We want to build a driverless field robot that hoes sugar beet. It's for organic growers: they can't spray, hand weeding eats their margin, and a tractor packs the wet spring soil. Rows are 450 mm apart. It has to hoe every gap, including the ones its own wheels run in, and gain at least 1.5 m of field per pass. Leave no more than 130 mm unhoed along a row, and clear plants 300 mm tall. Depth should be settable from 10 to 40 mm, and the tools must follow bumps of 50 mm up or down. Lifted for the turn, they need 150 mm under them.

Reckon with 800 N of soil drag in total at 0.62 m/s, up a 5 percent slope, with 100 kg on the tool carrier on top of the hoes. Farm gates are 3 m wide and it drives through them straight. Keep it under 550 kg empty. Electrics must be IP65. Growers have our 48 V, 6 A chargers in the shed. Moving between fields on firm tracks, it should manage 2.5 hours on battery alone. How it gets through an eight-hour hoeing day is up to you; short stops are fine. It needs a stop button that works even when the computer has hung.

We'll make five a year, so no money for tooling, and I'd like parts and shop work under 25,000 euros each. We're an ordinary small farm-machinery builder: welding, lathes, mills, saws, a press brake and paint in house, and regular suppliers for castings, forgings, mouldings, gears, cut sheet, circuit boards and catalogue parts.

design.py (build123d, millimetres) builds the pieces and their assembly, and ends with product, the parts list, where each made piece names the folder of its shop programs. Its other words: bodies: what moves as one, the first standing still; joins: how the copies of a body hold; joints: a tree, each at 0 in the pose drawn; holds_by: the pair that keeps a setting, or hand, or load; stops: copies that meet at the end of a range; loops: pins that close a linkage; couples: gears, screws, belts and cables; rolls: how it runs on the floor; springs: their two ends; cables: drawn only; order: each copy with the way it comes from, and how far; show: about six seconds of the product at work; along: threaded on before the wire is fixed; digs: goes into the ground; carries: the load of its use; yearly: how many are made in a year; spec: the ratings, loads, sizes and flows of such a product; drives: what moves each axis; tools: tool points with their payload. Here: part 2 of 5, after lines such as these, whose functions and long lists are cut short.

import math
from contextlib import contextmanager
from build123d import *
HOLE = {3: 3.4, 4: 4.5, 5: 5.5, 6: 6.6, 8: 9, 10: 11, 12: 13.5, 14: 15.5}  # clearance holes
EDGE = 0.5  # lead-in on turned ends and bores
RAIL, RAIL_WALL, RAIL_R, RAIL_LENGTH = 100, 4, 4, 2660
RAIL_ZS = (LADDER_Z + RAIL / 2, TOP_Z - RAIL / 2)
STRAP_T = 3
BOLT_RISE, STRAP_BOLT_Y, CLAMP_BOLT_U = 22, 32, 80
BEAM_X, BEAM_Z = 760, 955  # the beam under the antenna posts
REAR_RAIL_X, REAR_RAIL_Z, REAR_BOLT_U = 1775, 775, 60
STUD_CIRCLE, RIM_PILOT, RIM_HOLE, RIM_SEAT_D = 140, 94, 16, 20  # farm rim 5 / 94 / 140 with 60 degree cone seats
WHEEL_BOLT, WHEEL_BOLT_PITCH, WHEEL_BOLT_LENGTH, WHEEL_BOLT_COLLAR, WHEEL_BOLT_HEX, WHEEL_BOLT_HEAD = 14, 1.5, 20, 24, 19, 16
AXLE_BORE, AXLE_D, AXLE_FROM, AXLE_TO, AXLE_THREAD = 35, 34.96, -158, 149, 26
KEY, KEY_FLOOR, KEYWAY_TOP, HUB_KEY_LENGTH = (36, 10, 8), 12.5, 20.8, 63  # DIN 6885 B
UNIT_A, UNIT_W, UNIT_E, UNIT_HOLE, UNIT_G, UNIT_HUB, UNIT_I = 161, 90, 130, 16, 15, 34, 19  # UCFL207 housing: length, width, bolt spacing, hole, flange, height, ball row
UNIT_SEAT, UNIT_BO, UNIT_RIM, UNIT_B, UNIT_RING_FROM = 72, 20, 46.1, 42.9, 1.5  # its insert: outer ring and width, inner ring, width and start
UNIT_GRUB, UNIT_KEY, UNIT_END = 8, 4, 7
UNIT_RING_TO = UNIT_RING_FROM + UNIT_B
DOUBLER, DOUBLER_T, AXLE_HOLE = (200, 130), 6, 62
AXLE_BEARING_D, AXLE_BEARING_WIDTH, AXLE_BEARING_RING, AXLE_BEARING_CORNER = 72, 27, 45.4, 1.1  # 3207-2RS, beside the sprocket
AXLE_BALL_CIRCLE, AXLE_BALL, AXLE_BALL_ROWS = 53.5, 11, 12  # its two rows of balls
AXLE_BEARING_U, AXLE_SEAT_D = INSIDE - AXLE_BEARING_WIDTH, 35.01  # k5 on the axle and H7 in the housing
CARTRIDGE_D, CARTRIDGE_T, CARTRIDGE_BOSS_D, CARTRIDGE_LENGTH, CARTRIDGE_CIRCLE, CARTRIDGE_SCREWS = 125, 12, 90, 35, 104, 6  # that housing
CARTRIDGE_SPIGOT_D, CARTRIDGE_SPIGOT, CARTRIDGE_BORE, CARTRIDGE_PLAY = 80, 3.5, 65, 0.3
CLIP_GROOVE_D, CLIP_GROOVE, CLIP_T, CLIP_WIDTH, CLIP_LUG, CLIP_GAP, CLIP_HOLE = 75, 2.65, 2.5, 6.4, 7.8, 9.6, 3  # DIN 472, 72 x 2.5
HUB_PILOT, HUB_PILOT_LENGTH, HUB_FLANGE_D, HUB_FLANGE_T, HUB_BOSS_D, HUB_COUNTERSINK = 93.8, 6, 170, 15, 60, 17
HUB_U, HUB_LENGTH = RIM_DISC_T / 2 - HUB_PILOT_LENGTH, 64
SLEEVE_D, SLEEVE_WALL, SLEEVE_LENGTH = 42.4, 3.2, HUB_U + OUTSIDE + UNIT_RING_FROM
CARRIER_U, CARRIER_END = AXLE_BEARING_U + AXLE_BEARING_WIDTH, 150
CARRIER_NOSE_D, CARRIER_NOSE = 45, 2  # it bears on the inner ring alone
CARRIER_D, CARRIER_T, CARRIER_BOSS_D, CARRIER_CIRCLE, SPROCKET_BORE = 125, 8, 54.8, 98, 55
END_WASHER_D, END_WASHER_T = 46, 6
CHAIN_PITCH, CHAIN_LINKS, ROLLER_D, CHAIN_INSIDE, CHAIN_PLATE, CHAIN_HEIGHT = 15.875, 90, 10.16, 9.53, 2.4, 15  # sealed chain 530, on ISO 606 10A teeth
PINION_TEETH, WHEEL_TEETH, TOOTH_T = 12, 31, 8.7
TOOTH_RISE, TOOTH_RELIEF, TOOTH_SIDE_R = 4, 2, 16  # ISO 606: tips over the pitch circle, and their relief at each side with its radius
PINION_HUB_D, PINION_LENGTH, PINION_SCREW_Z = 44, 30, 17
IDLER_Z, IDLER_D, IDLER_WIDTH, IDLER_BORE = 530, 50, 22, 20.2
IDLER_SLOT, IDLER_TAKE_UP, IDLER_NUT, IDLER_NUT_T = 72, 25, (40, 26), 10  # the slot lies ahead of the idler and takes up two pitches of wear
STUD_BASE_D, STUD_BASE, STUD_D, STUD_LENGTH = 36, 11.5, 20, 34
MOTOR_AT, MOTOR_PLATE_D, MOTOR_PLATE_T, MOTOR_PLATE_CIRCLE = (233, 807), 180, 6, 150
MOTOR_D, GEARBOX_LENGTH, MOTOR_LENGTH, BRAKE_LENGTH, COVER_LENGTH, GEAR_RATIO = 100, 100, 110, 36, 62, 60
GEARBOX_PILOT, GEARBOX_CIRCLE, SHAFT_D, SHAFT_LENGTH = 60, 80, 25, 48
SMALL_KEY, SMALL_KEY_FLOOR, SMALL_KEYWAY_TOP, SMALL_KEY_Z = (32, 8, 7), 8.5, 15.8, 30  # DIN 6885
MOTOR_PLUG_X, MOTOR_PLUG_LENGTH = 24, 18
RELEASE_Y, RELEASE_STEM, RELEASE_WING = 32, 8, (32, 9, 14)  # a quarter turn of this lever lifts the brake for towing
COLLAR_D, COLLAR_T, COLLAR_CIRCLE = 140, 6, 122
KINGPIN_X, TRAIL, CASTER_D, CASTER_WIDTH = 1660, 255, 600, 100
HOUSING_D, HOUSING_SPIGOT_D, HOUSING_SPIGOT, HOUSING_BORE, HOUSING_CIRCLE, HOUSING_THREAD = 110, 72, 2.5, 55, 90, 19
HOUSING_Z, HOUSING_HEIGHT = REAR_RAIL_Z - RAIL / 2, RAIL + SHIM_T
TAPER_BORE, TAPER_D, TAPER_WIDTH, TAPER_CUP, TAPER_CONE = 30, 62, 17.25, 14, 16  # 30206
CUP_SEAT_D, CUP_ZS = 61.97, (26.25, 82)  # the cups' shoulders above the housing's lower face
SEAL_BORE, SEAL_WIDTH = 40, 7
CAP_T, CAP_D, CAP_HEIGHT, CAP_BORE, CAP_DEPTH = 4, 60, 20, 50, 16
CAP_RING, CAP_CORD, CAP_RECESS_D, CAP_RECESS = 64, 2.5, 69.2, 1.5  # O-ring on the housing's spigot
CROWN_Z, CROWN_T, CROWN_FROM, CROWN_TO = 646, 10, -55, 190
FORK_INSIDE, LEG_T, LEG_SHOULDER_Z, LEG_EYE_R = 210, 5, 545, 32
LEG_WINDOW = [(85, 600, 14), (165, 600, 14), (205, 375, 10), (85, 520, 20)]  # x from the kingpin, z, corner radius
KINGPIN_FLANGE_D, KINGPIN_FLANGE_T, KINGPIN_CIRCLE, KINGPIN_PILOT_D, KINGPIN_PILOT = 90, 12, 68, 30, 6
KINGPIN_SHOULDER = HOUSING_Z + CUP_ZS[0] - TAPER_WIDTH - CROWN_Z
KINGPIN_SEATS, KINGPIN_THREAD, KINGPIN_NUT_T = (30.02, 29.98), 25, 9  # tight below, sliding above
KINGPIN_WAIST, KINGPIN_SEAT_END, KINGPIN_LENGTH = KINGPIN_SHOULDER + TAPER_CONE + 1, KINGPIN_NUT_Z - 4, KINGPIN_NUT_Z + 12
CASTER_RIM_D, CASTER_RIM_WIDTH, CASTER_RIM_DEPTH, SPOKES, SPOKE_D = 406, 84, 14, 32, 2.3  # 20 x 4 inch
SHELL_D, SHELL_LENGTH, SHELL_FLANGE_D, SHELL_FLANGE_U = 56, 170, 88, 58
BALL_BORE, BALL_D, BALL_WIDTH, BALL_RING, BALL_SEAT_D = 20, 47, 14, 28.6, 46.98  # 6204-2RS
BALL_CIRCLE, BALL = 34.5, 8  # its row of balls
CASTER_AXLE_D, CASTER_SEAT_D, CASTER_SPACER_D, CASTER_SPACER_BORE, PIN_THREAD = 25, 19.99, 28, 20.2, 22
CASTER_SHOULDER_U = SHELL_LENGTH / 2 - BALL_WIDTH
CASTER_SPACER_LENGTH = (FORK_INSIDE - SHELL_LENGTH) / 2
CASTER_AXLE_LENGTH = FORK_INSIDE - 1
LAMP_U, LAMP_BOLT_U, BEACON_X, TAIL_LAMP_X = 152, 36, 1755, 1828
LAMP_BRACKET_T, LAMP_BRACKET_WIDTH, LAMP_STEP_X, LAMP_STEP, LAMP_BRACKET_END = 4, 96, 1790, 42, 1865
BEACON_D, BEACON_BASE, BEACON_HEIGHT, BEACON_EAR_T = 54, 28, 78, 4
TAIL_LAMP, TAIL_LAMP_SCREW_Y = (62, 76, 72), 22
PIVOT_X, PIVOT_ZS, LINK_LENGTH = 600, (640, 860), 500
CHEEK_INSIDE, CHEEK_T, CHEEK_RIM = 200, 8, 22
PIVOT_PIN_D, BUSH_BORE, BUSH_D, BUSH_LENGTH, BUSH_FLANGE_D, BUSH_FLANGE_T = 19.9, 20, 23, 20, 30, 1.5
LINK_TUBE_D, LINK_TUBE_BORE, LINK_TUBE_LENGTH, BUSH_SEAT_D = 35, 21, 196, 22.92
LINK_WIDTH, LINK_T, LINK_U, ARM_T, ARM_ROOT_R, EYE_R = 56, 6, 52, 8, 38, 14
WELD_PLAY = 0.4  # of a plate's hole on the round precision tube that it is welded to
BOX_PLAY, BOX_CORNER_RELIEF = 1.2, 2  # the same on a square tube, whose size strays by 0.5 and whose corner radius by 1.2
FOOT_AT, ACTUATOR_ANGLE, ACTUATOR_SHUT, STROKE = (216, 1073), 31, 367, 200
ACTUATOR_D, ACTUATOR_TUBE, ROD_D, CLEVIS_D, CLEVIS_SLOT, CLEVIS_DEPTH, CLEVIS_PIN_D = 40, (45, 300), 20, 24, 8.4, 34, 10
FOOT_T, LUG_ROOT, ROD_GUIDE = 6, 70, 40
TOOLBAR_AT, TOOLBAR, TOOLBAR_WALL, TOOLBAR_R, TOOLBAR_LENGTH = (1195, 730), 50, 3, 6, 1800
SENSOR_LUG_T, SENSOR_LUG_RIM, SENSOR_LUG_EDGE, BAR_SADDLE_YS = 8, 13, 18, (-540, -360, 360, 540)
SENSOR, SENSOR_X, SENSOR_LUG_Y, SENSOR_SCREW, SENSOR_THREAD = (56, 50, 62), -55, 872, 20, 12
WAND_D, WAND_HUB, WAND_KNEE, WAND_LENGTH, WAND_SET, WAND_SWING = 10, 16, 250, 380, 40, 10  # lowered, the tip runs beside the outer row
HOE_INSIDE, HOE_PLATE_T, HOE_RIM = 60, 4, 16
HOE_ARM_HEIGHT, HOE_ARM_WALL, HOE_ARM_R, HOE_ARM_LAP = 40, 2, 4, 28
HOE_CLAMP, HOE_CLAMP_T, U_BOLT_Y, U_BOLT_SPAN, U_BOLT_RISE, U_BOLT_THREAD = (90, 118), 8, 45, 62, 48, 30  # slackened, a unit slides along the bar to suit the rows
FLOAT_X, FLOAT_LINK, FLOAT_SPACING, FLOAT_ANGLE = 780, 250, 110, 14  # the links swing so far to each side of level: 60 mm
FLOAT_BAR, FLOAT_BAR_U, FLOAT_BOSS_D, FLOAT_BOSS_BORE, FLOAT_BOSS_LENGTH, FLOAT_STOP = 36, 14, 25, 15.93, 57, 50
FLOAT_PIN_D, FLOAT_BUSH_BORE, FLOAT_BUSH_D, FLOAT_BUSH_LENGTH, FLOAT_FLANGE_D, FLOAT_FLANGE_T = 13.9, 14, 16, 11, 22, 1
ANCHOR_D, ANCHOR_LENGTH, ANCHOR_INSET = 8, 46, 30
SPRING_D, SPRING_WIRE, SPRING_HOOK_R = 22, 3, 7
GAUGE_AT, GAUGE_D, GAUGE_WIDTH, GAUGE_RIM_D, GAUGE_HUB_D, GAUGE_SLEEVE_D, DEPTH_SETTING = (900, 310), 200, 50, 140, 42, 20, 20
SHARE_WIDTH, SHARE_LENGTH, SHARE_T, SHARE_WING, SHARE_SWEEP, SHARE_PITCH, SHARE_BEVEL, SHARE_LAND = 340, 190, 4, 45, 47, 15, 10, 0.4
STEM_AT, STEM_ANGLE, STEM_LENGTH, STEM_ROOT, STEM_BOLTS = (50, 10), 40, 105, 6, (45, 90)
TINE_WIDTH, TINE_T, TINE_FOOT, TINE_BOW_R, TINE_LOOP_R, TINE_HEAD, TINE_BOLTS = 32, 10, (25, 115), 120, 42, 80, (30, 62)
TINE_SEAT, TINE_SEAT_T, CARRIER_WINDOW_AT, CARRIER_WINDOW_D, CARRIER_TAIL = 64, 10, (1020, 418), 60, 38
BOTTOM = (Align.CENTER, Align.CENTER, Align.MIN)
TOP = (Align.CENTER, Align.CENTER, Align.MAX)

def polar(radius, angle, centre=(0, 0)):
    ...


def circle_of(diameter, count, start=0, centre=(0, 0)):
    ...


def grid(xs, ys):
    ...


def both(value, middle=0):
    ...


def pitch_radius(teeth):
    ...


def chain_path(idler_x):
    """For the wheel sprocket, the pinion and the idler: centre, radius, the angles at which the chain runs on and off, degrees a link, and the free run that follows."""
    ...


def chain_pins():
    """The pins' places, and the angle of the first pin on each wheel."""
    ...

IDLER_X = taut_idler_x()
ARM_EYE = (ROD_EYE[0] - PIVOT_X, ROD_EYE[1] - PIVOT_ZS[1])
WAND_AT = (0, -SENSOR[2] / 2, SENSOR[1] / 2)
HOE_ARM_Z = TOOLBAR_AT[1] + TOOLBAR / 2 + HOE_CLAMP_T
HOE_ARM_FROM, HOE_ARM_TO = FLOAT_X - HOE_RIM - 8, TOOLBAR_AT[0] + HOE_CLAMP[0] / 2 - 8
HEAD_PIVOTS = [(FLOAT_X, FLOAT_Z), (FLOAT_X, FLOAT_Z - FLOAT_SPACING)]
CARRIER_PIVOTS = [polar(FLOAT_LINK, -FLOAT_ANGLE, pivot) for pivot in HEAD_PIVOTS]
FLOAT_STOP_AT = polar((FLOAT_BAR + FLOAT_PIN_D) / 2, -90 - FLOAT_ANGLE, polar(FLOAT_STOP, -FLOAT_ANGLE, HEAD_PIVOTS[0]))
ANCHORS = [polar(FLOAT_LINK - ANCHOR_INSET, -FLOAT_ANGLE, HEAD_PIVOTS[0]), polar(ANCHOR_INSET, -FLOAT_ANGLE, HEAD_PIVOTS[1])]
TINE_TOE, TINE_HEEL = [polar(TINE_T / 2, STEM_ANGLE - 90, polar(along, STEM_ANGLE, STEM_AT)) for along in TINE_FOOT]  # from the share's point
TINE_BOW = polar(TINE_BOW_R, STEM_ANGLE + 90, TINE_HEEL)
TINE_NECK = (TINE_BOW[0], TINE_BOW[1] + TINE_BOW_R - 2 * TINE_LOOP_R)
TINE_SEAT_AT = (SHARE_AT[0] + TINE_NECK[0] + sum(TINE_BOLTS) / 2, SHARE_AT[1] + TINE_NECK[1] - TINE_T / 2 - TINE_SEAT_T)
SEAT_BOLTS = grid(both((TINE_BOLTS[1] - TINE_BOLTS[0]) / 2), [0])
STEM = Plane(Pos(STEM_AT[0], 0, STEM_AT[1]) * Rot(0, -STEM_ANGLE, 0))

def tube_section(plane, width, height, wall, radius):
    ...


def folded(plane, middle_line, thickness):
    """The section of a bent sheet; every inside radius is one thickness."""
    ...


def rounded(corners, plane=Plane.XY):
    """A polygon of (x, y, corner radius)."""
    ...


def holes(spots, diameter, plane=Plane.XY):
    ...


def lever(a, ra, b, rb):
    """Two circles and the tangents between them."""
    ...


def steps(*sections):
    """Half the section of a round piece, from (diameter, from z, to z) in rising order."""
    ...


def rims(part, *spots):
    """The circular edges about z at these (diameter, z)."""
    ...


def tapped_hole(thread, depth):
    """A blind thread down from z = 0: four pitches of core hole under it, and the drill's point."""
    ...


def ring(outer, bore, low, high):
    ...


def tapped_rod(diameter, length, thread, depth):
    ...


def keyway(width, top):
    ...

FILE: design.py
def make_wheel_hub():
    back = HUB_PILOT_LENGTH + HUB_FLANGE_T
    with BuildPart() as hub:
        revolve(steps((HUB_PILOT, 0, HUB_PILOT_LENGTH), (HUB_FLANGE_D, HUB_PILOT_LENGTH, back), (HUB_BOSS_D, back, HUB_LENGTH)), Axis.Z)
        Hole(AXLE_BORE / 2)
        chamfer(rims(hub, (HUB_PILOT, 0), (HUB_FLANGE_D, HUB_PILOT_LENGTH), (HUB_FLANGE_D, back), (HUB_BOSS_D, HUB_LENGTH), (AXLE_BORE, 0), (AXLE_BORE, HUB_LENGTH)), EDGE)
        with PolarLocations(STUD_CIRCLE / 2, 5, 36):
            with Locations(Location((0, 0, HUB_PILOT_LENGTH), (180, 0, 0))):
                CounterSinkHole(WHEEL_BOLT / 2, HUB_COUNTERSINK / 2, HUB_FLANGE_T, 90)  # M14 x 1.5
        extrude(keyway(KEY[1], KEYWAY_TOP), HUB_LENGTH, mode=Mode.SUBTRACT)
    return hub.part


def make_sprocket_hub():
    length = CARRIER_END - CARRIER_U
    with BuildPart() as hub:
        revolve(steps((CARRIER_NOSE_D, 0, CARRIER_NOSE), (CARRIER_BOSS_D, CARRIER_NOSE, length - CARRIER_T), (CARRIER_D, length - CARRIER_T, length)), Axis.Z)
        Hole(AXLE_BORE / 2)
        chamfer(rims(hub, (CARRIER_NOSE_D, 0), (CARRIER_BOSS_D, CARRIER_NOSE), (CARRIER_D, length - CARRIER_T), (CARRIER_D, length), (AXLE_BORE, 0), (AXLE_BORE, length)), EDGE)
        with PolarLocations(CARRIER_CIRCLE / 2, 6):
            Hole(HOLE[8] / 2)
        extrude(keyway(KEY[1], KEYWAY_TOP), length, mode=Mode.SUBTRACT)
    return hub.part


def key_seats(key, floor, heights):
    """Closed keyways along z, cut in from +x."""
    with BuildSketch(Plane.YZ.offset(floor)) as seats:
        with Locations(*[(0, z) for z in heights]):
            SlotOverall(key[0], key[1], rotation=90)
    return seats.sketch


def make_drive_axle():
    """The keyway runs right through, so that the axle can be drawn out past the hub's key; the wheel, let down, then drops out between the plates."""
    with BuildPart() as axle:
        add(tapped_rod(AXLE_D, AXLE_TO - AXLE_FROM, 12, AXLE_THREAD))
        with Locations((0, 0, AXLE_BEARING_U - AXLE_FROM)):
            Cylinder(AXLE_SEAT_D / 2, AXLE_BEARING_WIDTH, align=BOTTOM)
        with Locations((KEY_FLOOR + KEY[2] / 2, 0, 0)):
            Box(KEY[2], KEY[1], AXLE_TO - AXLE_FROM, align=BOTTOM, mode=Mode.SUBTRACT)
    return axle.part


def parallel_key(length, width, height):
    with BuildPart() as key:
        extrude(key_seats((length, width), 0, [0]), height)
    return key.part


def square_key(length, width, height):
    with BuildPart() as key:
        Box(height, width, length, align=(Align.MIN, Align.CENTER, Align.CENTER))
    return key.part


def make_hub_key():
    return square_key(HUB_KEY_LENGTH, *KEY[1:])


def make_axle_key():
    return square_key(*KEY)


def make_pinion_key():
    return parallel_key(*SMALL_KEY)


def make_axle_sleeve():
    return ring(SLEEVE_D, SLEEVE_D - 2 * SLEEVE_WALL, 0, SLEEVE_LENGTH)


def make_hub_spacer():
    return ring(SLEEVE_D, SLEEVE_D - 2 * SLEEVE_WALL, 0, AXLE_BEARING_U - HUB_U - HUB_LENGTH)


def make_end_washer():
    return ring(END_WASHER_D, HOLE[12], 0, END_WASHER_T)


def make_bearing_doubler():
    with BuildPart() as doubler:
        with BuildSketch():
            SlotOverall(*DOUBLER)
            Circle(AXLE_HOLE / 2, mode=Mode.SUBTRACT)
            with PolarLocations(UNIT_E / 2, 2):
                Circle(HOLE[14] / 2, mode=Mode.SUBTRACT)
        extrude(amount=DOUBLER_T)
    return doubler.part


def make_axle_bearing_housing():
    """Its bearing cannot swivel, so the axle holds it and the outer plate square against the chain's pull"""
    groove_end = AXLE_BEARING_WIDTH + CLIP_GROOVE
    with BuildPart() as housing:
        revolve(steps((CARTRIDGE_SPIGOT_D, -CARTRIDGE_SPIGOT, 0), (CARTRIDGE_D, 0, CARTRIDGE_T), (CARTRIDGE_BOSS_D, CARTRIDGE_T, CARTRIDGE_LENGTH)), Axis.Z)
        revolve(steps((CARTRIDGE_BORE, -CARTRIDGE_SPIGOT, 0), (AXLE_BEARING_D, 0, AXLE_BEARING_WIDTH), (CLIP_GROOVE_D, AXLE_BEARING_WIDTH, groove_end),
                      (AXLE_BEARING_D, groove_end, CARTRIDGE_LENGTH)), Axis.Z, mode=Mode.SUBTRACT)
        chamfer(rims(housing, *grid((CARTRIDGE_SPIGOT_D, CARTRIDGE_BORE), [-CARTRIDGE_SPIGOT]), *grid([CARTRIDGE_D], (0, CARTRIDGE_T)), *grid((CARTRIDGE_BOSS_D, AXLE_BEARING_D), [CARTRIDGE_LENGTH])), EDGE)
        with PolarLocations(CARTRIDGE_CIRCLE / 2, CARTRIDGE_SCREWS):
            Hole(8 / 2)  # M8
    return housing.part


def axle_ball_rows(diameter):
    with BuildPart() as rows:
        with Locations(*[(0, 0, z) for z in both(AXLE_BALL_ROWS / 2, AXLE_BEARING_WIDTH / 2)]):
            Torus(AXLE_BALL_CIRCLE / 2, diameter / 2)
    return rows.part


def make_axle_bearing_outer_ring():
    """The outer ring with its balls and both seals as one"""
    with BuildPart() as race:
        add(ring(AXLE_BEARING_D, AXLE_BEARING_RING + 0.1, 0, AXLE_BEARING_WIDTH))
        chamfer(rims(race, *grid([AXLE_BEARING_D], (0, AXLE_BEARING_WIDTH))), AXLE_BEARING_CORNER)
        add(axle_ball_rows(AXLE_BALL))
    return race.part


def make_axle_bearing_inner_ring():
    with BuildPart() as race:
        add(ring(AXLE_BEARING_RING, AXLE_BORE, 0, AXLE_BEARING_WIDTH))
        chamfer(rims(race, *grid([AXLE_BORE], (0, AXLE_BEARING_WIDTH))), AXLE_BEARING_CORNER)
        add(axle_ball_rows(AXLE_BALL + 0.1), mode=Mode.SUBTRACT)
    return race.part


def make_bearing_circlip():
    rim = CLIP_GROOVE_D / 2
    with BuildPart() as clip:
        with BuildSketch():
            Circle(rim + CLIP_WIDTH)
            with Locations((0.2 * CLIP_WIDTH, 0)):
                Circle(rim - 0.8 * CLIP_WIDTH, mode=Mode.SUBTRACT)  # it thins toward its lugs
            with Locations((rim, 0)):
                Rectangle(2 * CLIP_LUG, CLIP_GAP + 4 * CLIP_HOLE)
            Circle(rim, mode=Mode.INTERSECT)
            Rectangle(CLIP_GROOVE_D, CLIP_GAP, align=(Align.MIN, Align.CENTER), mode=Mode.SUBTRACT)
            with Locations(*grid([rim - CLIP_LUG + CLIP_HOLE], both(CLIP_GAP / 2 + CLIP_HOLE))):
                Circle(CLIP_HOLE / 2, mode=Mode.SUBTRACT)  # for the pliers
        extrude(amount=CLIP_T)
    return clip.part


def make_flange_bearing_housing():
    with BuildPart() as housing:
        with BuildSketch():
            Circle(UNIT_W / 2)
            with Locations((-UNIT_E / 2, 0), (UNIT_E / 2, 0)):
                Circle((UNIT_A - UNIT_E) / 2)
            make_hull()
        extrude(amount=UNIT_G)
        fillet(housing.edges().group_by(Axis.Z)[-1], 1.5)
        with Locations((0, 0, UNIT_G)):
            Cone(UNIT_W / 2 - 2, 0.46 * UNIT_W, UNIT_HUB - UNIT_G, align=BOTTOM)
        with Locations(Pos(0, 0, (UNIT_G + UNIT_HUB) / 2 + 1) * Rot(0, 0, -50) * Rot(0, 90, 0)):  # the grease nipple
            Cylinder(3.5, UNIT_W / 2 + 4, align=BOTTOM)
            Cylinder(2.2, UNIT_W / 2 + 8, align=BOTTOM)
        with Locations((0, 0, UNIT_I)):
            Sphere(UNIT_SEAT / 2 + 0.05, mode=Mode.SUBTRACT)  # the insert swivels in this seat
        with Locations((0, 0, UNIT_I / 2)):
            Box(UNIT_SEAT + 0.1, UNIT_BO + 0.6, UNIT_I, mode=Mode.SUBTRACT)  # the insert goes in here, turned on edge
        Cylinder(0.43 * UNIT_W, 0.7 * UNIT_G, mode=Mode.SUBTRACT)  # the back is hollow
        with Locations((-UNIT_E / 2, 0), (UNIT_E / 2, 0)):
            Cylinder(UNIT_HOLE / 2, 3 * UNIT_G, mode=Mode.SUBTRACT)
    return housing.part


def make_flange_bearing_outer_ring():
    with BuildPart() as race:
        Sphere(UNIT_SEAT / 2)
        Cylinder(UNIT_SEAT, UNIT_BO, mode=Mode.INTERSECT)
        Cylinder(UNIT_RIM / 2 + 0.05, UNIT_BO, mode=Mode.SUBTRACT)
        with Locations((0, 0, -UNIT_BO / 2), (0, 0, UNIT_BO / 2)):
            Cylinder(0.2 * UNIT_RIM + 0.3 * UNIT_SEAT, 2.4, mode=Mode.SUBTRACT)  # the seals lie a little deep
    return Pos(0, 0, UNIT_I) * race.part


def make_flange_bearing_inner_ring():
    with BuildPart() as race:
        with Locations((0, 0, UNIT_RING_FROM)):
            Cylinder(UNIT_RIM / 2, UNIT_B, align=BOTTOM)
        chamfer(race.edges().filter_by(GeomType.CIRCLE), 0.6)
        Cylinder(AXLE_BORE / 2, 3 * UNIT_B, mode=Mode.SUBTRACT)
        for turn in (-100, 20):
            side = Pos(0, 0, UNIT_RING_TO - UNIT_END) * Rot(0, 0, turn) * Pos(UNIT_RIM / 2, 0, 0) * Rot(0, 90, 0)
            with Locations(side):
                Cylinder(UNIT_GRUB / 2, 1.6, mode=Mode.SUBTRACT)  # a grub screw, just under the surface
            with BuildSketch(Plane(side)):
                RegularPolygon(UNIT_KEY / math.sqrt(3), 6)
            extrude(amount=-3, mode=Mode.SUBTRACT)
    return race.part


def sprocket_disc(teeth):
    """ISO 606 teeth, with a gap toward +x."""
    pitch, seat, flank = pitch_radius(teeth), 0.52 * ROLLER_D, 0.12 * ROLLER_D * (teeth + 2)
    tips, spread = pitch + TOOTH_RISE, 70 - 45 / teeth
    end, centre = polar(seat, 180 - spread, (pitch, 0)), polar(seat + flank, 180 - spread, (pitch, 0))
    far, out = math.hypot(*centre), tips + 0.3
    tip = polar(out, math.degrees(math.atan2(centre[1], centre[0]) - math.acos((far ** 2 + out ** 2 - flank ** 2) / (2 * far * out))))
    below = lambda p: (p[0], -p[1])
    with BuildSketch() as gap:
        with BuildLine():
            ThreePointArc(end, (pitch - seat, 0), below(end))
            RadiusArc(below(end), below(tip), flank)
            Polyline(below(tip), (out + 1, -tip[1]), (out + 1, tip[1]), tip)
            RadiusArc(tip, end, flank)
        make_face()
    with BuildSketch(Plane.XY.offset(-TOOTH_T / 2)) as disc:
        Circle(tips)
        with PolarLocations(0, teeth):
            add(gap.sketch, mode=Mode.SUBTRACT)
    return disc.sketch


def sprocket_blank(teeth, bore):
    """The turned disc, relieved at both sides of its rim to lead the teeth in between the chain's plates."""
    tips, half = pitch_radius(teeth) + TOOTH_RISE, TOOTH_T / 2
    start, land = tips - math.sqrt(TOOTH_SIDE_R ** 2 - (TOOTH_SIDE_R - TOOTH_RELIEF) ** 2), half - TOOTH_RELIEF
    with BuildPart() as blank:
        with BuildSketch(Plane.XZ):
            with BuildLine():
                Polyline((start, half), (bore / 2, half), (bore / 2, -half), (start, -half))
                TangentArc((start, -half), (tips, -land), tangent=(1, 0))
                Line((tips, -land), (tips, land))
                TangentArc((start, half), (tips, land), tangent=(1, 0))
            make_face()
        revolve(axis=Axis.Z)
    return blank.part


def make_wheel_sprocket():
    with BuildPart() as sprocket:
        add(sprocket_blank(WHEEL_TEETH, SPROCKET_BORE))
        extrude(sprocket_disc(WHEEL_TEETH), TOOTH_T, mode=Mode.INTERSECT)
        with PolarLocations(CARRIER_CIRCLE / 2, 6):
            Hole(8 / 2)  # M8, as long as a nut's thread
    return sprocket.part


def make_motor_sprocket():
    with BuildPart() as sprocket:
        add(sprocket_blank(PINION_TEETH, SHAFT_D))
        extrude(sprocket_disc(PINION_TEETH), TOOTH_T, mode=Mode.INTERSECT)
        Cylinder(PINION_HUB_D / 2, PINION_LENGTH - TOOTH_T / 2, align=BOTTOM)
        Hole(SHAFT_D / 2)
        extrude(keyway(SMALL_KEY[1], SMALL_KEYWAY_TOP), PINION_LENGTH, both=True, mode=Mode.SUBTRACT)
        extrude(holes([(0, PINION_SCREW_Z)], 6, Plane.XZ), PINION_HUB_D, mode=Mode.SUBTRACT)  # M6 set screw
    return sprocket.part


def make_chain():
    """The plates of each side run together as one band"""
    path = chain_path(IDLER_X)
    with BuildPart() as chain:
        with BuildSketch(Plane.XY.offset(CHAIN_INSIDE / 2), Plane.XY.offset(-CHAIN_INSIDE / 2 - 2 * CHAIN_PLATE)):
            for rise, mode in ((CHAIN_HEIGHT / 2, Mode.ADD), (-CHAIN_HEIGHT / 2, Mode.SUBTRACT)):
                with BuildLine():
                    for (centre, r, on, off, _, _), (after, next_r, *_) in zip(path, path[1:] + path[:1]):
                        CenterArc(centre, r + rise, on, off - on)
                        Line(polar(r + rise, off, centre), polar(next_r + rise, off, after))
                make_face(mode=mode)
        extrude(amount=2 * CHAIN_PLATE)
        with Locations(*chain_pins()[0]):
            Cylinder(ROLLER_D / 2, CHAIN_INSIDE + 4 * CHAIN_PLATE + 2)
    return chain.part


def make_idler_stud():
    with BuildPart() as stud:
        revolve(steps((STUD_BASE_D, 0, STUD_BASE), (STUD_D, STUD_BASE, STUD_LENGTH)), Axis.Z)
        chamfer(rims(stud, (STUD_BASE_D, 0), (STUD_BASE_D, STUD_BASE), (STUD_D, STUD_LENGTH)), EDGE)
        Hole(HOLE[10] / 2)
    return stud.part


def make_idler_nut_plate():
    with BuildPart() as plate:
        with BuildSketch():
            RectangleRounded(*IDLER_NUT, 5)
            Circle(10 / 2, mode=Mode.SUBTRACT)  # M10
        extrude(amount=IDLER_NUT_T)
    return plate.part


def make_idler_roller():
    with BuildPart() as roller:
        add(ring(IDLER_D, IDLER_BORE, 0, IDLER_WIDTH))
        chamfer(roller.edges().filter_by(GeomType.CIRCLE), EDGE)
    return roller.part


def make_motor_plate():
    with BuildPart() as plate:
        with BuildSketch():
            Circle(MOTOR_PLATE_D / 2)
            Circle(GEARBOX_PILOT / 2 + 0.15, mode=Mode.SUBTRACT)
            add(holes(circle_of(GEARBOX_CIRCLE, 4) + circle_of(MOTOR_PLATE_CIRCLE, 4, 45), HOLE[8]), mode=Mode.SUBTRACT)
        extrude(amount=MOTOR_PLATE_T)
    return plate.part


def make_motor_collar():
    with BuildPart() as collar:
        add(ring(COLLAR_D, MOTOR_D + 0.6, 0, COLLAR_T))
        with PolarLocations(COLLAR_CIRCLE / 2, 3, 90):
            Hole(HOLE[4] / 2)
    return collar.part


# The gearmotor's parts share one origin, the middle of the gearbox's mounting face
MOTOR_FRONT, MOTOR_BACK = -GEARBOX_LENGTH, -GEARBOX_LENGTH - MOTOR_LENGTH
COVER_BACK, STACK = MOTOR_BACK - COVER_LENGTH, both(35, MOTOR_FRONT - MOTOR_LENGTH / 2)


def make_gearbox_housing():
    with BuildPart() as housing:
        revolve(steps((MOTOR_D, MOTOR_FRONT, 0), (GEARBOX_PILOT, 0, 5)), Axis.Z)
        chamfer(rims(housing, (GEARBOX_PILOT, 5)), EDGE)
        revolve(steps((15.1, MOTOR_FRONT, MOTOR_FRONT + 10), (80, MOTOR_FRONT + 10, -30), (35.06, -30, 5)), Axis.Z, mode=Mode.SUBTRACT)
        with PolarLocations(GEARBOX_CIRCLE / 2, 4):
            Hole(8 / 2, 16)  # M8
    return housing.part


def make_gearbox_output():
    with BuildPart() as shaft:
        revolve(steps((76, -68, -30.2), (35, -30.2, 6), (SHAFT_D, 6, SHAFT_LENGTH)), Axis.Z)
        chamfer(rims(shaft, (SHAFT_D, SHAFT_LENGTH)), 1)
        revolve(steps((15.1, -68, -49)), Axis.Z, mode=Mode.SUBTRACT)  # the sun runs in the planet carrier
        extrude(key_seats(SMALL_KEY, SMALL_KEY_FLOOR, [SMALL_KEY_Z]), SMALL_KEY[2], mode=Mode.SUBTRACT)
    return shaft.part


def make_motor_housing():
    with BuildPart() as housing:
        add(ring(MOTOR_D, 15.06, MOTOR_BACK, MOTOR_FRONT))
        chamfer(rims(housing, (MOTOR_D, MOTOR_BACK), (MOTOR_D, MOTOR_FRONT)), 1)
        revolve(steps((90, MOTOR_BACK + 10, MOTOR_FRONT - 10)), Axis.Z, mode=Mode.SUBTRACT)
    return housing.part


def make_motor_stator():
    return ring(90, 54, *STACK)


def make_motor_rotor():
    with BuildPart() as rotor:
        revolve(steps((15, COVER_BACK + 8, MOTOR_BACK + 10.2), (22, MOTOR_BACK + 10.2, STACK[0]), (53, *STACK), (22, STACK[1], MOTOR_FRONT - 10.2), (15, MOTOR_FRONT - 10.2, -50)), Axis.Z)
    return rotor.part


def make_brake_body():
    with BuildPart() as brake:
        add(ring(87, 25, MOTOR_BACK - BRAKE_LENGTH, MOTOR_BACK))
        revolve(steps((64, MOTOR_BACK - 6.2, MOTOR_BACK)), Axis.Z, mode=Mode.SUBTRACT)
    return brake.part


def make_brake_disc():
    with BuildPart() as disc:
        revolve(steps((24, MOTOR_BACK - 18, MOTOR_BACK - 6.1), (62, MOTOR_BACK - 6.1, MOTOR_BACK - 0.1)), Axis.Z)
        revolve(steps((15, COVER_BACK, MOTOR_BACK)), Axis.Z, mode=Mode.SUBTRACT)
    return disc.part


def make_motor_encoder():
    return ring(50, 15.2, COVER_BACK + 7, MOTOR_BACK - BRAKE_LENGTH)


def make_motor_cover():
    with BuildPart() as cover:
        revolve(steps((MOTOR_D, COVER_BACK, MOTOR_BACK)), Axis.Z)
        fillet(rims(cover, (MOTOR_D, COVER_BACK)), 5)
        revolve(steps((MOTOR_D - 6, COVER_BACK + 4, MOTOR_BACK)), Axis.Z, mode=Mode.SUBTRACT)
        with Locations((-MOTOR_PLUG_X, 0, COVER_BACK), (MOTOR_PLUG_X, 0, COVER_BACK)):
            Cylinder(11.5, MOTOR_PLUG_LENGTH, align=TOP)  # keyed M23 plugs: power, and encoder with brake
        with Locations((0, RELEASE_Y, COVER_BACK)):
            Cylinder(RELEASE_STEM / 2 + 0.05, 10, mode=Mode.SUBTRACT)
    return cover.part


def make_brake_release():
    """The cam at the stem's end, which lifts the armature, is left off"""
    with BuildPart() as release:
        with Locations((0, RELEASE_Y, COVER_BACK - 0.2)):
            Box(*RELEASE_WING, align=TOP)
            fillet(release.edges().filter_by(Axis.Z), 4)
            Cylinder(RELEASE_STEM / 2, COVER_LENGTH - BRAKE_LENGTH, align=BOTTOM)
    return release.part


# ---------------------------------------------------------------- casters

def make_swivel_housing():
    low, high = -HOUSING_SPIGOT, HOUSING_HEIGHT + HOUSING_SPIGOT
    with BuildPart() as housing:
        revolve(steps((HOUSING_SPIGOT_D, low, 0), (HOUSING_D, 0, HOUSING_HEIGHT), (HOUSING_SPIGOT_D, HOUSING_HEIGHT, high)), Axis.Z)
        revolve(steps((CUP_SEAT_D, low, CUP_ZS[0]), (HOUSING_BORE, *CUP_ZS), (CUP_SEAT_D, CUP_ZS[1], high)), Axis.Z, mode=Mode.SUBTRACT)
        chamfer(rims(housing, (HOUSING_D, 0), (HOUSING_D, HOUSING_HEIGHT), *grid((HOUSING_SPIGOT_D, CUP_SEAT_D), (low, high))), EDGE)
        with Locations(Pos(0, 0, HOUSING_HEIGHT), Rot(180, 0, 0)):
            with PolarLocations(HOUSING_CIRCLE / 2, 4, 45):
                add(tapped_hole(8, HOUSING_THREAD), mode=Mode.SUBTRACT)
    return housing.part


def make_swivel_cap():
    with BuildPart() as cap:
        revolve(steps((HOUSING_D, 0, CAP_T), (CAP_D, CAP_T, CAP_HEIGHT)), Axis.Z)
        chamfer(rims(cap, (CAP_D, CAP_HEIGHT), (HOUSING_D, CAP_T), (HOUSING_D, 0)), EDGE)
        revolve(steps((CAP_RECESS_D, 0, CAP_RECESS), (CAP_BORE, CAP_RECESS, CAP_DEPTH)), Axis.Z, mode=Mode.SUBTRACT)
        with PolarLocations(HOUSING_CIRCLE / 2, 4, 45):
            Hole(HOLE[8] / 2)
    return cap.part


def make_cap_ring():
    with BuildPart() as seal:
        Torus((CAP_RING + CAP_CORD) / 2, CAP_CORD / 2)
    return seal.part


def make_taper_bearing_cup():
    with BuildPart() as cup:
        Cylinder(TAPER_D / 2, TAPER_CUP, align=BOTTOM)
        fillet(rims(cup, (TAPER_D, 0)), 1)
        Cone(24.74, 28.19, TAPER_CUP, align=BOTTOM, mode=Mode.SUBTRACT)
    return cup.part


def make_taper_bearing_cone():
    """The inner ring with its rollers and cage as one"""
    low = TAPER_WIDTH - TAPER_CONE
    with BuildPart() as cone:
        with BuildSketch(Plane.XZ):
            Polygon((TAPER_BORE / 2, low), (20, low), (20, 3), (25.44, 3), (28.15, TAPER_CUP), (22.5, TAPER_CUP + 1), (22.5, TAPER_WIDTH), (TAPER_BORE / 2, TAPER_WIDTH), align=None)
        revolve(axis=Axis.Z)
        fillet(rims(cone, (TAPER_BORE, TAPER_WIDTH)), 1)
    return cone.part


def make_swivel_seal():
    lip, out = SEAL_BORE / 2, TAPER_D / 2
    with BuildPart() as seal:
        with BuildSketch(Plane.XZ):
            Polygon((lip + 1.5, 0), (out, 0), (out, SEAL_WIDTH), (out - 3, SEAL_WIDTH), (out - 3, 2), (lip + 2.5, 2), (lip + 2.5, 6.6), (lip + 1.6, 6.6), (lip, 5), (lip + 1.5, 2), align=None)
        revolve(axis=Axis.Z)
    return seal.part


def make_kingpin():
    with BuildPart() as pin:
        revolve(steps((KINGPIN_PILOT_D, -KINGPIN_PILOT, 0), (KINGPIN_FLANGE_D, 0, KINGPIN_FLANGE_T), (SEAL_BORE, KINGPIN_FLANGE_T, KINGPIN_SHOULDER), (KINGPIN_SEATS[0], KINGPIN_SHOULDER, KINGPIN_WAIST),
                      (KINGPIN_SEATS[1], KINGPIN_WAIST, KINGPIN_SEAT_END), (KINGPIN_THREAD, KINGPIN_SEAT_END, KINGPIN_LENGTH)), Axis.Z)
        fillet(rims(pin, (SEAL_BORE, KINGPIN_FLANGE_T)), 4)
        chamfer(rims(pin, (KINGPIN_PILOT_D, -KINGPIN_PILOT), (KINGPIN_FLANGE_D, 0), (KINGPIN_FLANGE_D, KINGPIN_FLANGE_T), (KINGPIN_SEATS[1], KINGPIN_SEAT_END)), EDGE)
        chamfer(rims(pin, (SEAL_BORE, KINGPIN_SHOULDER), (KINGPIN_THREAD, KINGPIN_LENGTH)), 2 * EDGE)
        with PolarLocations(KINGPIN_CIRCLE / 2, 6):
            Hole(8 / 2)  # M8
    return pin.part


def make_kingpin_nut():
    with BuildPart() as nut:
        add(ring(38, KINGPIN_THREAD, 0, KINGPIN_NUT_T))
        with PolarLocations(19, 4):
            Box(4, 5, 2 * KINGPIN_NUT_T, mode=Mode.SUBTRACT)
    return nut.part


def make_fork_crown():
    with BuildPart() as crown:
        with BuildSketch():
            with Locations((CROWN_FROM, 0)):
                Rectangle(CROWN_TO - CROWN_FROM, FORK_INSIDE, align=(Align.MIN, Align.CENTER))
            Circle(KINGPIN_PILOT_D / 2 + 0.2, mode=Mode.SUBTRACT)
            add(holes(circle_of(KINGPIN_CIRCLE, 6), HOLE[8]), mode=Mode.SUBTRACT)
        extrude(amount=CROWN_T)
    return crown.part


def make_fork_leg():
    eye = (TRAIL, CASTER_D / 2)
    touch = lambda corner, hand: polar(LEG_EYE_R, math.degrees(math.atan2(corner[1] - eye[1], corner[0] - eye[0]) + hand * math.acos(LEG_EYE_R / math.dist(corner, eye))), eye)
    shoulder, heel = (CROWN_FROM, LEG_SHOULDER_Z), (CROWN_TO, CROWN_Z)
    with BuildPart() as leg:
        with BuildSketch():
            add(rounded([(CROWN_FROM, CROWN_Z, 0), (*shoulder, 30), (*touch(shoulder, 1), 0), (*touch(heel, -1), 0), (*heel, 0)]))
            add(holes([eye], 2 * LEG_EYE_R))
            add(rounded(LEG_WINDOW), mode=Mode.SUBTRACT)
            add(holes([eye], HOLE[10]), mode=Mode.SUBTRACT)
        extrude(amount=LEG_T)
    return leg.part


def make_caster_tyre():
    middle = (CASTER_D - CASTER_WIDTH) / 2
    with BuildPart() as tyre:
        with BuildSketch(Plane.XZ):
            with Locations((middle, 0)):
                Circle(CASTER_WIDTH / 2)
                Circle(CASTER_WIDTH / 2 - 5, mode=Mode.SUBTRACT)
                with PolarLocations(CASTER_WIDTH / 2, 6, -60, 120, endpoint=True):
                    Rectangle(4, 4, mode=Mode.SUBTRACT)  # tread grooves
            Rectangle(CASTER_RIM_D + 2 * CASTER_RIM_DEPTH, CASTER_WIDTH, mode=Mode.SUBTRACT)
        revolve(axis=Axis.Z)
    return tyre.part

def spokes():
    """Crossed spokes, from the hub's two flanges in turn to the rim's inner face."""
    wires = []
    for k in range(SPOKES):
        angle, hand, lead = 360 * k / SPOKES, 1 if k % 2 else -1, 1 if k % 4 < 2 else -1
        root = Vector(*polar(SHELL_FLANGE_D / 2 - 6, angle + 30 * lead), hand * (SHELL_FLANGE_U + 1.5 * lead))
        tip = Vector(*polar(CASTER_RIM_D / 2 - 4, angle), hand * 12)
        wires.append(Solid.make_cylinder(SPOKE_D / 2, (tip - root).length, Plane(root, z_dir=tip - root)))
    return wires


def make_caster_rim():
    bed, half = CASTER_RIM_D / 2, CASTER_RIM_WIDTH / 2
    with BuildPart() as rim:
        with BuildSketch(Plane.XZ):
            Polygon((bed - 9, 22), (bed - 3, half), (bed + CASTER_RIM_DEPTH, half), (bed + CASTER_RIM_DEPTH, half - 12), (bed, half - 12),
                    (bed, 12 - half), (bed + CASTER_RIM_DEPTH, 12 - half), (bed + CASTER_RIM_DEPTH, -half), (bed - 3, -half), (bed - 9, -22), align=None)
        revolve(axis=Axis.Z)
        add(spokes(), mode=Mode.SUBTRACT)
    return rim.part


def make_caster_hub():
    end, near, far = SHELL_LENGTH / 2, *both(5, SHELL_FLANGE_U)
    with BuildPart() as hub:
        revolve(steps((SHELL_D, -end, -far), (SHELL_FLANGE_D, -far, -near), (SHELL_D - 10, -near, near), (SHELL_FLANGE_D, near, far), (SHELL_D, far, end)), Axis.Z)
        seat = CASTER_SHOULDER_U - 0.2
        revolve(steps((BALL_SEAT_D, -end, -seat), (BALL_D - 7, -seat, seat), (BALL_SEAT_D, seat, end)), Axis.Z, mode=Mode.SUBTRACT)
        add(spokes())
    return hub.part


def make_caster_bearing_outer_ring():
    """The outer ring with its balls and both seals as one"""
    with BuildPart() as race:
        add(ring(BALL_D, BALL_RING + 0.1, 0, BALL_WIDTH))
        with Locations((0, 0, BALL_WIDTH / 2)):
            Torus(BALL_CIRCLE / 2, BALL / 2)
    return race.part


def make_caster_bearing_inner_ring():
    with BuildPart() as race:
        add(ring(BALL_RING, BALL_BORE, 0, BALL_WIDTH))
        with Locations((0, 0, BALL_WIDTH / 2)):
            Torus(BALL_CIRCLE / 2, BALL / 2 + 0.05, mode=Mode.SUBTRACT)
    return race.part


def make_caster_axle():
    end = CASTER_AXLE_LENGTH / 2
    with BuildPart() as axle:
        revolve(steps((CASTER_SEAT_D, -end, -CASTER_SHOULDER_U), (CASTER_AXLE_D, *both(CASTER_SHOULDER_U)), (CASTER_SEAT_D, CASTER_SHOULDER_U, end)), Axis.Z)
        chamfer(rims(axle, *grid([CASTER_SEAT_D], both(end))), EDGE)
        with Locations(Pos(0, 0, end), Pos(0, 0, -end) * Rot(180, 0, 0)):
            add(tapped_hole(10, PIN_THREAD), mode=Mode.SUBTRACT)
    return axle.part


def make_caster_spacer():
    with BuildPart() as spacer:
        add(ring(CASTER_SPACER_D, CASTER_SPACER_BORE, 0, CASTER_SPACER_LENGTH))
        chamfer(spacer.edges().filter_by(GeomType.CIRCLE), EDGE)
    return spacer.part


def make_lamp_bracket():
    low, high = LAMP_BRACKET_T / 2, LAMP_STEP + LAMP_BRACKET_T / 2
    line = [(REAR_RAIL_X - RAIL / 2, low), (LAMP_STEP_X, low), (LAMP_STEP_X, high), (LAMP_BRACKET_END, high)]
    with BuildPart() as bracket:
        extrude(folded(Plane.XZ, [(x - BEACON_X, z) for x, z in line], LAMP_BRACKET_T), LAMP_BRACKET_WIDTH / 2, both=True)
        with GridLocations(0, 2 * LAMP_BOLT_U, 1, 2):
            Hole(HOLE[8] / 2)
        with Locations(*grid([TAIL_LAMP_X - BEACON_X], both(TAIL_LAMP_SCREW_Y))):
            Hole(HOLE[5] / 2)
    return bracket.part


def make_beacon_base():
    with BuildPart() as base:
        with BuildSketch():
            SlotCenterToCenter(2 * LAMP_BOLT_U, 22, rotation=90)
            add(holes(grid([0], both(LAMP_BOLT_U)), HOLE[8]), mode=Mode.SUBTRACT)
        extrude(amount=BEACON_EAR_T)
        Cylinder(BEACON_D / 2 - 2, BEACON_BASE, align=BOTTOM)
    return base.part


def make_beacon_lens():
    with BuildPart() as lens:
        revolve(steps((BEACON_D, BEACON_BASE, BEACON_HEIGHT)), Axis.Z)
        fillet(rims(lens, (BEACON_D, BEACON_HEIGHT)), BEACON_D / 2 - 5)
    return lens.part


def make_tail_lamp():
    with BuildPart() as lamp:
        Box(*TAIL_LAMP, align=BOTTOM)
        fillet(lamp.edges().filter_by(Axis.Z) + lamp.faces().sort_by(Axis.Z)[-1].edges(), 10)
        with GridLocations(0, 2 * TAIL_LAMP_SCREW_Y, 1, 2):
            Hole(5 / 2, 12)  # M5 inserts
    return lamp.part


# ---------------------------------------------------------------- lift and hoes

def tube_hole(size, radius):
    """A plate hangs on the tube's upper and rear faces to be welded; the play is at the other two."""
    with BuildSketch() as hole:
        with Locations((-BOX_PLAY / 2, -BOX_PLAY / 2)):
            RectangleRounded(size + BOX_PLAY, size + BOX_PLAY, radius - BOX_CORNER_RELIEF)
    return hole.sketch


def make_lift_cheek():
    front, back, low, high = *both(RAIL / 2 + CHEEK_RIM, BEAM_X), *both(RAIL / 2 + CHEEK_RIM, BEAM_Z)
    near, far, foot = *both(36, PIVOT_X), PIVOT_ZS[0] - 36
    with BuildPart() as cheek:
        with BuildSketch():
            add(rounded([(near, foot, 25), (far, foot, 25), (back, low, 25), (back, high, 15), (front, high, 25), (near, PIVOT_ZS[1] + 25, 25)]))
            with Locations((BEAM_X, BEAM_Z)):
                add(tube_hole(RAIL, RAIL_R), mode=Mode.SUBTRACT)
            add(holes(grid([PIVOT_X], PIVOT_ZS), HOLE[10]), mode=Mode.SUBTRACT)
        extrude(amount=CHEEK_T)
    return cheek.part


def make_link_tube():
    end = LINK_TUBE_LENGTH / 2
    seat = end - BUSH_LENGTH - 1
    with BuildPart() as tube:
        Cylinder(LINK_TUBE_D / 2, LINK_TUBE_LENGTH)
        revolve(steps((BUSH_SEAT_D, -end, -seat), (LINK_TUBE_BORE, -seat, seat), (BUSH_SEAT_D, seat, end)), Axis.Z, mode=Mode.SUBTRACT)
        chamfer(rims(tube, *grid((LINK_TUBE_D, BUSH_SEAT_D), both(end))), EDGE)
    return tube.part


def make_link_bar():
    with BuildPart() as bar:
        with BuildSketch():
            add(lever((0, 0), LINK_WIDTH / 2, (LINK_LENGTH, 0), LINK_WIDTH / 2))
            add(holes([(0, 0), (LINK_LENGTH, 0)], LINK_TUBE_D + WELD_PLAY), mode=Mode.SUBTRACT)
        extrude(amount=LINK_T)
    return bar.part


def make_lift_arm():
    with BuildPart() as arm:
        with BuildSketch():
            add(lever((0, 0), ARM_ROOT_R, ARM_EYE, EYE_R))
            Circle((LINK_TUBE_D + WELD_PLAY) / 2, mode=Mode.SUBTRACT)
            add(holes([ARM_EYE], CLEVIS_PIN_D + 0.3), mode=Mode.SUBTRACT)
        extrude(amount=ARM_T)
    return arm.part


def make_pivot_pin():
    return tapped_rod(PIVOT_PIN_D, CHEEK_INSIDE, 10, PIN_THREAD)


def flanged_bush(bore, outside, length, flange, flange_t):
    with BuildPart() as bush:
        revolve(steps((outside, -length, 0), (flange, 0, flange_t)), Axis.Z)
        chamfer(rims(bush, (outside, -length)), 0.7)
        Hole(bore / 2)
    return bush.part


def make_pivot_bush():
    return flanged_bush(BUSH_BORE, BUSH_D, BUSH_LENGTH, BUSH_FLANGE_D, BUSH_FLANGE_T)


def make_foot_plate():
    with BuildPart() as plate:
        with BuildSketch():
            RectangleRounded(RAIL, RAIL, 6)
            with GridLocations(2 * STRAP_BOLT_Y, 2 * BOLT_RISE, 2, 2):
                Circle(HOLE[8] / 2, mode=Mode.SUBTRACT)
        extrude(amount=FOOT_T)
    return plate.part


def make_foot_lug():
    root, (low, high) = RAIL + STRAP_T + FOOT_T, both(LUG_ROOT / 2, RAIL_ZS[1])
    with BuildPart() as lug:
        with BuildSketch():
            Polygon((root, low), polar(EYE_R, -42, FOOT_AT), polar(EYE_R, 120, FOOT_AT), (root, high), align=None)
            add(holes([FOOT_AT], 2 * EYE_R))
            add(holes([FOOT_AT], CLEVIS_PIN_D + 0.3), mode=Mode.SUBTRACT)
        extrude(amount=ARM_T)
    return lug.part


def make_actuator_housing():
    """The rear pin lies along y at the origin; the rod points along z."""
    low, high = ACTUATOR_TUBE
    with BuildPart() as housing:
        revolve(steps((CLEVIS_D, -EYE_R, low), (ACTUATOR_D, low, high)), Axis.Z)
        chamfer(rims(housing, (ACTUATOR_D, low), (ACTUATOR_D, high)), 4)
        revolve(steps((ROD_D + 0.1, high - STROKE - ROD_GUIDE, high)), Axis.Z, mode=Mode.SUBTRACT)
        Box(CLEVIS_D, CLEVIS_SLOT, 2 * CLEVIS_DEPTH, mode=Mode.SUBTRACT)
        extrude(holes([(0, 0)], CLEVIS_PIN_D + 0.1, Plane.XZ), CLEVIS_D, both=True, mode=Mode.SUBTRACT)
    return housing.part


def make_actuator_rod():
    fork = ACTUATOR_SHUT - CLEVIS_DEPTH - 8
    with BuildPart() as rod:
        revolve(steps((ROD_D, ACTUATOR_TUBE[1] - STROKE - ROD_GUIDE, fork), (CLEVIS_D, fork, ACTUATOR_SHUT + EYE_R)), Axis.Z)
        with Locations((0, 0, ACTUATOR_SHUT)):
            Box(CLEVIS_D, CLEVIS_SLOT, 2 * CLEVIS_DEPTH, mode=Mode.SUBTRACT)
        extrude(holes([(0, ACTUATOR_SHUT)], CLEVIS_PIN_D + 0.1, Plane.XZ), CLEVIS_D, both=True, mode=Mode.SUBTRACT)
    return rod.part


def make_clevis_pin():
    groove = -CLEVIS_D - 0.3
    with BuildPart() as pin:
        revolve(steps((CLEVIS_PIN_D, groove - 4, groove - 1.05), (8, groove - 1.05, groove), (CLEVIS_PIN_D, groove, 0), (15, 0, 3)), Axis.Z)
        chamfer(rims(pin, (CLEVIS_PIN_D, groove - 4)), EDGE)
    return pin.part


def make_clevis_clip():
    with BuildPart() as clip:
        add(ring(16, 8, 0, 1))
        Box(8, 6.5, 2, align=(Align.MIN, Align.CENTER, Align.CENTER), mode=Mode.SUBTRACT)
    return clip.part


def make_headstock_plate():
    """About the toolbar's middle."""
    x, (low, high), half = PIVOT_X + LINK_LENGTH - TOOLBAR_AT[0], [z - TOOLBAR_AT[1] for z in PIVOT_ZS], TOOLBAR / 2 + 18
    with BuildPart() as plate:
        with BuildSketch():
            add(rounded([(x - 26, low - 26, 20), (x + 20, low - 26, 20), (half, -half, 15), (half, half, 15), (x + 16, high + 26, 20), (x - 26, high + 26, 20)]))
            add(tube_hole(TOOLBAR, TOOLBAR_R), mode=Mode.SUBTRACT)
            add(holes([(x, low), (x, high)], HOLE[10]), mode=Mode.SUBTRACT)
        extrude(amount=CHEEK_T)
    return plate.part


def make_toolbar():
    with BuildPart() as bar:
        extrude(tube_section(Plane.XZ, TOOLBAR, TOOLBAR, TOOLBAR_WALL, TOOLBAR_R), TOOLBAR_LENGTH / 2, both=True)
    return bar.part


def make_sensor_lug():
    half, nose = TOOLBAR / 2 + SENSOR_LUG_RIM, SENSOR_X - SENSOR_LUG_EDGE
    with BuildPart() as lug:
        with BuildSketch():
            add(rounded([(nose, -half, 8), (half, -half, 12), (half, half, 12), (nose, half, 8)]))
            add(tube_hole(TOOLBAR, TOOLBAR_R), mode=Mode.SUBTRACT)
            add(holes(grid([SENSOR_X], both(SENSOR_SCREW)), HOLE[6]), mode=Mode.SUBTRACT)
        extrude(amount=SENSOR_LUG_T)
    return lug.part


def make_hoe_clamp():
    with BuildPart() as clamp:
        with BuildSketch():
            RectangleRounded(*HOE_CLAMP, 10)
            with GridLocations(U_BOLT_SPAN, 2 * U_BOLT_Y, 2, 2):
                Circle(HOLE[10] / 2, mode=Mode.SUBTRACT)
        extrude(amount=HOE_CLAMP_T)
    return clamp.part


def make_u_bolt():
    """About the toolbar's middle."""
    x, low = U_BOLT_SPAN / 2, -(TOOLBAR + 10) / 2
    with BuildPart() as part:
        with BuildLine(Plane.XZ):
            FilletPolyline((-x, U_BOLT_RISE), (-x, low), (x, low), (x, U_BOLT_RISE), radius=11)
        with BuildSketch(Plane((-x, 0, U_BOLT_RISE))):
            Circle(10 / 2)  # M10
        sweep()
    return part.part


def make_hoe_arm():
    with BuildPart() as arm:
        extrude(tube_section(Plane.YZ.offset(HOE_ARM_FROM), HOE_INSIDE, HOE_ARM_HEIGHT, HOE_ARM_WALL, HOE_ARM_R), HOE_ARM_TO - HOE_ARM_FROM)
    return arm.part


def make_hoe_head_plate():
    (front, back), low, high = both(HOE_RIM, FLOAT_X), HEAD_PIVOTS[1][1] - HOE_RIM, HOE_ARM_Z + HOE_ARM_LAP
    rear = FLOAT_STOP_AT[0] + HOE_RIM
    with BuildPart() as plate:
        with BuildSketch():
            add(rounded([(front, low, 14), (back, low, 14), (rear, FLOAT_STOP_AT[1] - HOE_RIM, 20), (rear, high, 4), (front, high, 4)]))
            add(holes(HEAD_PIVOTS + [FLOAT_STOP_AT], HOLE[8]), mode=Mode.SUBTRACT)
        extrude(amount=HOE_PLATE_T)
    return plate.part


def make_float_bar():
    with BuildPart() as bar:
        with BuildSketch():
            add(lever((0, 0), FLOAT_BAR / 2, (FLOAT_LINK, 0), FLOAT_BAR / 2))
            add(holes([(0, 0), (FLOAT_LINK, 0)], FLOAT_BOSS_D + WELD_PLAY), mode=Mode.SUBTRACT)
            add(holes([(ANCHOR_INSET, 0)], ANCHOR_D + WELD_PLAY), mode=Mode.SUBTRACT)
        extrude(amount=HOE_PLATE_T)
    return bar.part


def make_float_boss():
    with BuildPart() as boss:
        add(ring(FLOAT_BOSS_D, FLOAT_BOSS_BORE, *both(FLOAT_BOSS_LENGTH / 2)))
        chamfer(boss.edges().filter_by(GeomType.CIRCLE), EDGE)
    return boss.part


def make_spring_anchor():
    with BuildPart() as anchor:
        Cylinder(ANCHOR_D / 2, ANCHOR_LENGTH)
    return anchor.part


def make_float_bush():
    return flanged_bush(FLOAT_BUSH_BORE, FLOAT_BUSH_D, FLOAT_BUSH_LENGTH, FLOAT_FLANGE_D, FLOAT_FLANGE_T)


def make_float_sleeve():
    with BuildPart() as sleeve:
        add(ring(FLOAT_PIN_D, HOLE[8], *both(HOE_INSIDE / 2)))
        chamfer(rims(sleeve, *grid([FLOAT_PIN_D], both(HOE_INSIDE / 2))), EDGE)
    return sleeve.part


def make_hoe_spring():
    """Along z from one anchor's middle to the other's; its coils are drawn as a tube"""
    span, eye = math.dist(*ANCHORS), SPRING_HOOK_R - (SPRING_WIRE + ANCHOR_D) / 2
    first = eye + 2 * SPRING_HOOK_R
    with BuildPart() as spring:
        with BuildLine(Plane.XZ):
            CenterArc((0, eye), SPRING_HOOK_R, 180, 170)
            PolarLine(polar(SPRING_HOOK_R, -10, (0, eye)), first + SPRING_WIRE, 80)
        with BuildSketch(Plane((-SPRING_HOOK_R, 0, eye))):
            Circle(SPRING_WIRE / 2)
        sweep()
        mirror(about=Plane.XY.offset(span / 2))
        add(ring(SPRING_D, SPRING_D - 2 * SPRING_WIRE, first, span - first))
    return spring.part


def make_hoe_carrier_plate():
    (x, high), (_, low) = CARRIER_PIVOTS
    (wheel_x, wheel_z), (seat_x, seat_z) = GAUGE_AT, TINE_SEAT_AT
    foot, tail, (under, over) = wheel_z - DEPTH_SETTING - HOE_RIM, seat_x + TINE_SEAT / 2 + 6, both(CARRIER_TAIL / 2, seat_z)
    with BuildPart() as plate:
        with BuildSketch():
            add(rounded([(wheel_x - HOE_RIM, foot, 14), (wheel_x + HOE_RIM, foot, 14), (x - HOE_RIM, under, 30), (tail, under, 8), (tail, over, 8), (seat_x - 10, over, 10),
                         (x + HOE_RIM, low - 30, 40), (x + HOE_RIM, high + HOE_RIM, 15), (x - HOE_RIM, high + HOE_RIM, 15), (x - 2.5 * HOE_RIM, low - 60, 60), (wheel_x - HOE_RIM, wheel_z + DEPTH_SETTING + 12, 20)]))
            add(holes(CARRIER_PIVOTS, HOLE[8]), mode=Mode.SUBTRACT)
            add(holes([CARRIER_WINDOW_AT], CARRIER_WINDOW_D), mode=Mode.SUBTRACT)
            with Locations(GAUGE_AT):
                SlotOverall(2 * DEPTH_SETTING + 8, HOLE[8], rotation=90, mode=Mode.SUBTRACT)
        extrude(amount=HOE_PLATE_T)
    return plate.part


def make_tine_seat():
    with BuildPart() as seat:
        Box(TINE_SEAT, HOE_INSIDE, TINE_SEAT_T, align=BOTTOM)
        with Locations(*SEAT_BOLTS):
            Hole(HOLE[10] / 2)
    return seat.part


def make_gauge_tyre():
    with BuildPart() as tyre:
        add(ring(GAUGE_D, GAUGE_RIM_D, *both(GAUGE_WIDTH / 2)))
        fillet(rims(tyre, *grid([GAUGE_D], both(GAUGE_WIDTH / 2))), 12)
    return tyre.part


def make_gauge_rim():
    """Its two sealed ball bearings are not drawn"""
    with BuildPart() as rim:
        add(ring(GAUGE_RIM_D, GAUGE_RIM_D - 10, *both(GAUGE_WIDTH / 2)))
        add(ring(GAUGE_RIM_D - 5, GAUGE_HUB_D - 5, *both(3)))
        add(ring(GAUGE_HUB_D, GAUGE_SLEEVE_D + 0.1, *both(HOE_INSIDE / 2 - 1)))
    return rim.part


def make_gauge_sleeve():
    return ring(GAUGE_SLEEVE_D, 8.3, *both(HOE_INSIDE / 2))


def make_spring_tine():
    """About the share's point."""
    with BuildPart() as tine:
        with BuildLine(Plane.XZ):
            Line(TINE_TOE, TINE_HEEL)
            CenterArc(TINE_BOW, TINE_BOW_R, STEM_ANGLE - 90, 180 - STEM_ANGLE)
            CenterArc(polar(TINE_LOOP_R, 90, TINE_NECK), TINE_LOOP_R, 90, 180)
            Line(TINE_NECK, polar(TINE_HEAD, 0, TINE_NECK))
        with BuildSketch(Plane((TINE_TOE[0], 0, TINE_TOE[1]), x_dir=(0, 1, 0), z_dir=STEM.x_dir)):
            Rectangle(TINE_WIDTH, TINE_T)
        sweep()
        extrude(holes(grid(STEM_BOLTS, [0]), HOLE[8], STEM), -TINE_T, mode=Mode.SUBTRACT)
        extrude(holes(grid(TINE_BOLTS, [0]), HOLE[10], Plane((TINE_NECK[0], 0, TINE_NECK[1]))), TINE_T, both=True, mode=Mode.SUBTRACT)
    return tine.part


def make_hoe_share():
    """About its point: both cutting edges lie level, and the wings rise behind them."""
    across = Plane.YZ.rotated((0, 0, SHARE_SWEEP)) * Rot(0, 0, -SHARE_PITCH)
    with BuildPart() as share:
        with BuildSketch(across):
            Polygon((0, 0), (0, SHARE_LAND), (-SHARE_BEVEL, SHARE_T), (-SHARE_WING, SHARE_T), (-SHARE_WING, 0), align=None)
        extrude(amount=SHARE_WIDTH, both=True)
        Box(SHARE_LENGTH, SHARE_WIDTH / 2, 2 * SHARE_WING, align=(Align.MIN, Align.MIN, Align.CENTER), mode=Mode.INTERSECT)
        mirror(about=Plane.XZ)
        with BuildSketch(STEM):
            Polygon((0.5, 0), *grid((-STEM_ROOT, STEM_LENGTH), [-TINE_WIDTH / 2]), *grid((STEM_LENGTH, -STEM_ROOT), [TINE_WIDTH / 2]), align=None)  # the stem's root follows the wings
            add(holes(grid(STEM_BOLTS, [0]), HOLE[8]), mode=Mode.SUBTRACT)
        extrude(amount=SHARE_T)
    return share.part


def make_row_sensor():
    """Its back lies on z = 0; the feeler hangs along -y."""
    with BuildPart() as sensor:
        Box(SENSOR[0], SENSOR[2], SENSOR[1], align=BOTTOM)
        fillet(sensor.edges().filter_by(Axis.Z) + sensor.faces().sort_by(Axis.Z)[-1].edges(), 9)
        with GridLocations(0, 2 * SENSOR_SCREW, 1, 2):
            Hole(6 / 2, SENSOR_THREAD)  # M6 inserts
        with Locations(Location(WAND_AT, (0, 90, 0))):
            Cylinder(WAND_HUB / 2 + 0.1, WAND_HUB + 0.4, mode=Mode.SUBTRACT)
    return sensor.part


def make_row_feeler():
    hub = Vector(WAND_AT)
    with BuildPart() as feeler:
        with BuildLine():
            FilletPolyline(hub, hub - (0, WAND_KNEE, 0), hub - (0, WAND_LENGTH, WAND_SET), radius=100)
        with BuildSketch(Plane(hub, z_dir=(0, -1, 0))):
            Circle(WAND_D / 2)
        sweep()
        with Locations(Location(WAND_AT, (0, 90, 0))):
            Cylinder(WAND_HUB / 2, WAND_HUB)
    return feeler.part
